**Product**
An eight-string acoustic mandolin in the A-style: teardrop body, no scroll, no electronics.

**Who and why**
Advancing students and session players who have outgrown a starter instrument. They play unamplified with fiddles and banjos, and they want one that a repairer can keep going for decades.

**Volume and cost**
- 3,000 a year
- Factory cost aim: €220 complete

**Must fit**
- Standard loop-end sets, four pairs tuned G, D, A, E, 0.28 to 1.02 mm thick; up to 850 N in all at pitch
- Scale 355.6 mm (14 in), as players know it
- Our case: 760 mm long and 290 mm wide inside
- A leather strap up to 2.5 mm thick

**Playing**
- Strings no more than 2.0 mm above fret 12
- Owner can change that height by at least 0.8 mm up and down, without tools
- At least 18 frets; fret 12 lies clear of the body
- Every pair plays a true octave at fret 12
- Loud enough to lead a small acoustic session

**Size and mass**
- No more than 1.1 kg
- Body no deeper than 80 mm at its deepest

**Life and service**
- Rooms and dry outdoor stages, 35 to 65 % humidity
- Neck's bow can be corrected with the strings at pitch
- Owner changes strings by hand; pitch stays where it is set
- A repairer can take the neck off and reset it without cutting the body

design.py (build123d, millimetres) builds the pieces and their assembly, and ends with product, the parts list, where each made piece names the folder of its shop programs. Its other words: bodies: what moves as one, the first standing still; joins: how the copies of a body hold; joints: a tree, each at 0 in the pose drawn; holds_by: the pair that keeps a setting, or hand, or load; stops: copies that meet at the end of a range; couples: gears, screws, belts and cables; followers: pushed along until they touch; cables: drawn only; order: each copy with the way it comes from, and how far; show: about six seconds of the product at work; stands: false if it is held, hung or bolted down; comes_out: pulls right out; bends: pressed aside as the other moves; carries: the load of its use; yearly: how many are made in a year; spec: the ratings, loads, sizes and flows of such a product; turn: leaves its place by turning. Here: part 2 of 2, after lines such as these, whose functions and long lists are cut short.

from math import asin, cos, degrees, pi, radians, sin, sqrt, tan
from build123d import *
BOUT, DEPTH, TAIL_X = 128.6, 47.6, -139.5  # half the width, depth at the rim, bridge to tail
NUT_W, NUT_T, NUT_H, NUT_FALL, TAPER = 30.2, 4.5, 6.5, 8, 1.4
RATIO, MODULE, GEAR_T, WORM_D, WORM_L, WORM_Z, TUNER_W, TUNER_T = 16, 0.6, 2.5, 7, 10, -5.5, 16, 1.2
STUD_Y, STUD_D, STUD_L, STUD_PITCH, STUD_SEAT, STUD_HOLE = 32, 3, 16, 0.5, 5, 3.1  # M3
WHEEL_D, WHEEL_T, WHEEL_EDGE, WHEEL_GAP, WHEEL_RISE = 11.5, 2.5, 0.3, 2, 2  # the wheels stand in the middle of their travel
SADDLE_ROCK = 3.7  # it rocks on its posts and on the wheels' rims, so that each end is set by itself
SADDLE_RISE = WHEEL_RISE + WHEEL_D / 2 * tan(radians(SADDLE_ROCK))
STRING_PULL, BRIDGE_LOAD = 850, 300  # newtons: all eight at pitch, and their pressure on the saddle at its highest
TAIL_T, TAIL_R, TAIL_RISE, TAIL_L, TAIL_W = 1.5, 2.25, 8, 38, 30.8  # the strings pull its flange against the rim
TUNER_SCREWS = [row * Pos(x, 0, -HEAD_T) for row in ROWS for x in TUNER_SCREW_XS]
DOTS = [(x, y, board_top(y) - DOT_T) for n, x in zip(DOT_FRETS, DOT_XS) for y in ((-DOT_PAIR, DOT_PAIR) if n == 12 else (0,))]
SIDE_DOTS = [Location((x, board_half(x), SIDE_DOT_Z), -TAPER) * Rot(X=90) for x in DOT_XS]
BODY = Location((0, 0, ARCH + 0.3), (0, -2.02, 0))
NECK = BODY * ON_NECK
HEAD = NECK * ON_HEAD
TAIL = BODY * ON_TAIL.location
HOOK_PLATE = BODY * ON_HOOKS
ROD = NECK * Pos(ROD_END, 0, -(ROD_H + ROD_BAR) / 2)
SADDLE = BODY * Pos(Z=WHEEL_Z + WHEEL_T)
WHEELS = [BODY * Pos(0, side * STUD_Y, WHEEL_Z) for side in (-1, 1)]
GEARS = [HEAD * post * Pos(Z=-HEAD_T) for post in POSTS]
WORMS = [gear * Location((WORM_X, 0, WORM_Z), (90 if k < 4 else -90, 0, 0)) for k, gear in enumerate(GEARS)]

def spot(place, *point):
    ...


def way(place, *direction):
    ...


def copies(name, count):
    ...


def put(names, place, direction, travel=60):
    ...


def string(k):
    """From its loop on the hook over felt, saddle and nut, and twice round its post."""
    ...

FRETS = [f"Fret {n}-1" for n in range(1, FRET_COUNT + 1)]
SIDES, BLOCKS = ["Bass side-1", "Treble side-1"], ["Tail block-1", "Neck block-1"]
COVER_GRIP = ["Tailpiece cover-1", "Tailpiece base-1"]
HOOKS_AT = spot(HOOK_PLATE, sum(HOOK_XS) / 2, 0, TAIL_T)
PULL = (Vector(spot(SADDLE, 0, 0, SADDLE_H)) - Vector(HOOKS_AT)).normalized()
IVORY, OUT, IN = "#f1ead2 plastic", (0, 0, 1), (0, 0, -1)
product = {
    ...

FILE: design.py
    "joints": [
        {"name": "rod", "type": "hinge", "on": "frame", "moves": "rod", "at": spot(ROD), "axis": way(ROD, 1, 0, 0), "range": [-720, 720],
         "holds_by": ["Truss rod-1", "Truss bar-1"]},
        {"name": "cover", "type": "slide", "on": "frame", "moves": "cover", "at": spot(HOOK_PLATE), "axis": way(HOOK_PLATE, -1, 0, 0),
         "range": [0, TAIL_L], "comes_out": True, "holds_by": COVER_GRIP},
        {"name": "saddle", "type": "turn-slide", "on": "frame", "moves": "saddle", "at": spot(SADDLE, 0, -STUD_Y, 0), "axis": way(BODY, *OUT), "about": way(BODY, 1, 0, 0),
         "range": {"slide": [-WHEEL_GAP, SADDLE_RISE], "turn": [-SADDLE_ROCK, SADDLE_ROCK]}},
        *({"name": f"wheel {k}", "type": "screw", "on": "frame", "moves": f"wheel {k}", "at": spot(place), "axis": way(place, *OUT), "pitch": STUD_PITCH,
           "range": [-360 * WHEEL_GAP / STUD_PITCH, 360 * WHEEL_RISE / STUD_PITCH]} for k, place in enumerate(WHEELS, 1)),
        *({"name": f"button {k}", "type": "hinge", "on": "frame", "moves": f"button {k}", "at": spot(place), "axis": way(place, *OUT),
           "holds_by": [f"Tuner worm-{k}", f"Tuner plate-{(k + 3) // 4}"]} for k, place in enumerate(WORMS, 1)),
        *({"name": f"post {k}", "type": "hinge", "on": "frame", "moves": f"post {k}", "at": spot(place), "axis": way(place, *OUT)}
          for k, place in enumerate(GEARS, 1))],
    "stops": [{"joint": f"wheel {k}", "at": -360 * WHEEL_GAP / STUD_PITCH, "between": [f"Thumbwheel-{k}", "Bridge base-1"]} for k in (1, 2)]
             + [{"joint": "cover", "at": 0, "between": COVER_GRIP}],
    "bends": [COVER_GRIP],

    "couples": [{"follows": f"post {k}", "drive": f"button {k}", "ratio": (-1 if k < 5 else 1) / RATIO, "between": [f"Tuner post-{k}", f"Tuner worm-{k}"]}
                for k in range(1, 9)],
    "followers": [{"joint": f"saddle.{move}", "between": ["Saddle-1", f"Thumbwheel-{k}"], "toward": -1} for k, move in ((1, "slide"), (2, "turn"))],
    "cables": [run for k in range(8) for run in string(k)],
    "order": [
        {"put": BLOCKS}, put(SIDES[:1], BODY, OUT), put(SIDES[1:], BODY, OUT),
        put(["Lining-1", "Lining-2"], BODY, IN), put(["Lining-3", "Lining-4"], BODY, OUT),
        put(["Dowel-1", "Dowel-3"], BODY, IN), put(["Dowel-2", "Dowel-4"], BODY, OUT),
        {"group": "top", "steps": [{"put": ["Top-1"]}, put(copies("Tone bar", 2), BODY, IN)]}, put(["@top"], BODY, OUT),
        {"group": "neck", "steps": [{"put": ["Neck-1"]}, put(["Head veneer-1"], HEAD, OUT)]}, put(["@neck"], BODY, OUT, 80),
        put(["Back-1"], BODY, IN), put(["Purfling-1"], BODY, OUT), put(["Body binding-1"], BODY, IN), put(["Body binding-2"], BODY, OUT),
        put(["Truss bar-1", "Truss rod-1"], NECK, OUT), put(["Fretboard support-1"], BODY, OUT), put(["Dowel-5", "Dowel-6"], NECK, OUT),
        {"group": "board", "steps": [
            {"put": ["Fretboard-1"]}, put(copies("Face dot", len(DOTS)), NECK, OUT),
            put(["Treble binding-1"], NECK, (0, -1, 0)), put(["Bass binding-1"], NECK, (-1, 1, 0)),
            put(copies("Side dot", len(SIDE_DOTS)), NECK * SIDE_DOTS[0], IN), put(FRETS, NECK, OUT)]},
        put(["@board"], NECK, OUT), put(["Nut-1"], NECK, OUT), put(copies("Bushing", 8), HEAD, OUT),
        *(put([f"Tuner plate-{row + 1}"] + [f"Tuner {part}-{4 * row + k}" for part in ("post", "worm", "button") for k in range(1, 5)], HEAD, IN) for row in (0, 1)),
        put(copies("Tuner screw", len(TUNER_SCREWS)), HEAD, IN),
        put(["Tailpiece base-1"], TAIL, IN), put(copies("Tail screw", 3), TAIL, IN),
        put(["End pin-1"], TAIL, IN), put(["End pin screw-1"], TAIL, IN), put(["Damper felt-1"], HOOK_PLATE, OUT),
        {"group": "bridge", "steps": [{"put": ["Bridge base-1"]}, put(copies("Bridge post", 2), BODY, OUT),
                                      put(copies("Thumbwheel", 2), BODY, OUT), put(["Saddle-1"], BODY, OUT)]},
        put(["@bridge"], BODY, OUT), put(["Tailpiece cover-1"], HOOK_PLATE, (-1, 0, 0), 70)],  # the strings go on between these two
    "carries": [{"on": ["Saddle-1"], "newtons": BRIDGE_LOAD, "way": way(BODY, *IN)}],
    "spec": {"grams": 950, "size": [682, 2 * BOUT, None],
             "loads": [{"on": "Tailpiece base-1", "newtons": STRING_PULL, "way": list(PULL), "at": HOOKS_AT},
                       {"on": "Neck-1", "newtons": STRING_PULL, "way": way(NECK, -1, 0, 0), "at": spot(NECK, 0, 0, NUT_H)}],
             "work": [{"drive": "wheel 1", "by": "finger", "out": "saddle.slide", "travel": WHEEL_GAP + WHEEL_RISE}]},
    "show": [
        {"move": {f"button {k}": -720 for k in range(1, 9)}, "seconds": 1.5},  # slacken the strings
        {"move": {"cover": TAIL_L}, "seconds": 1}, {"move": {"cover": 0}, "seconds": 1},
        {"move": {"wheel 1": 1440, "wheel 2": 1440}, "seconds": 1}, {"move": {"wheel 1": 0, "wheel 2": 0}, "seconds": 1},
        {"move": {f"button {k}": 0 for k in range(1, 9)}, "seconds": 1.5}],  # bring them to pitch
}
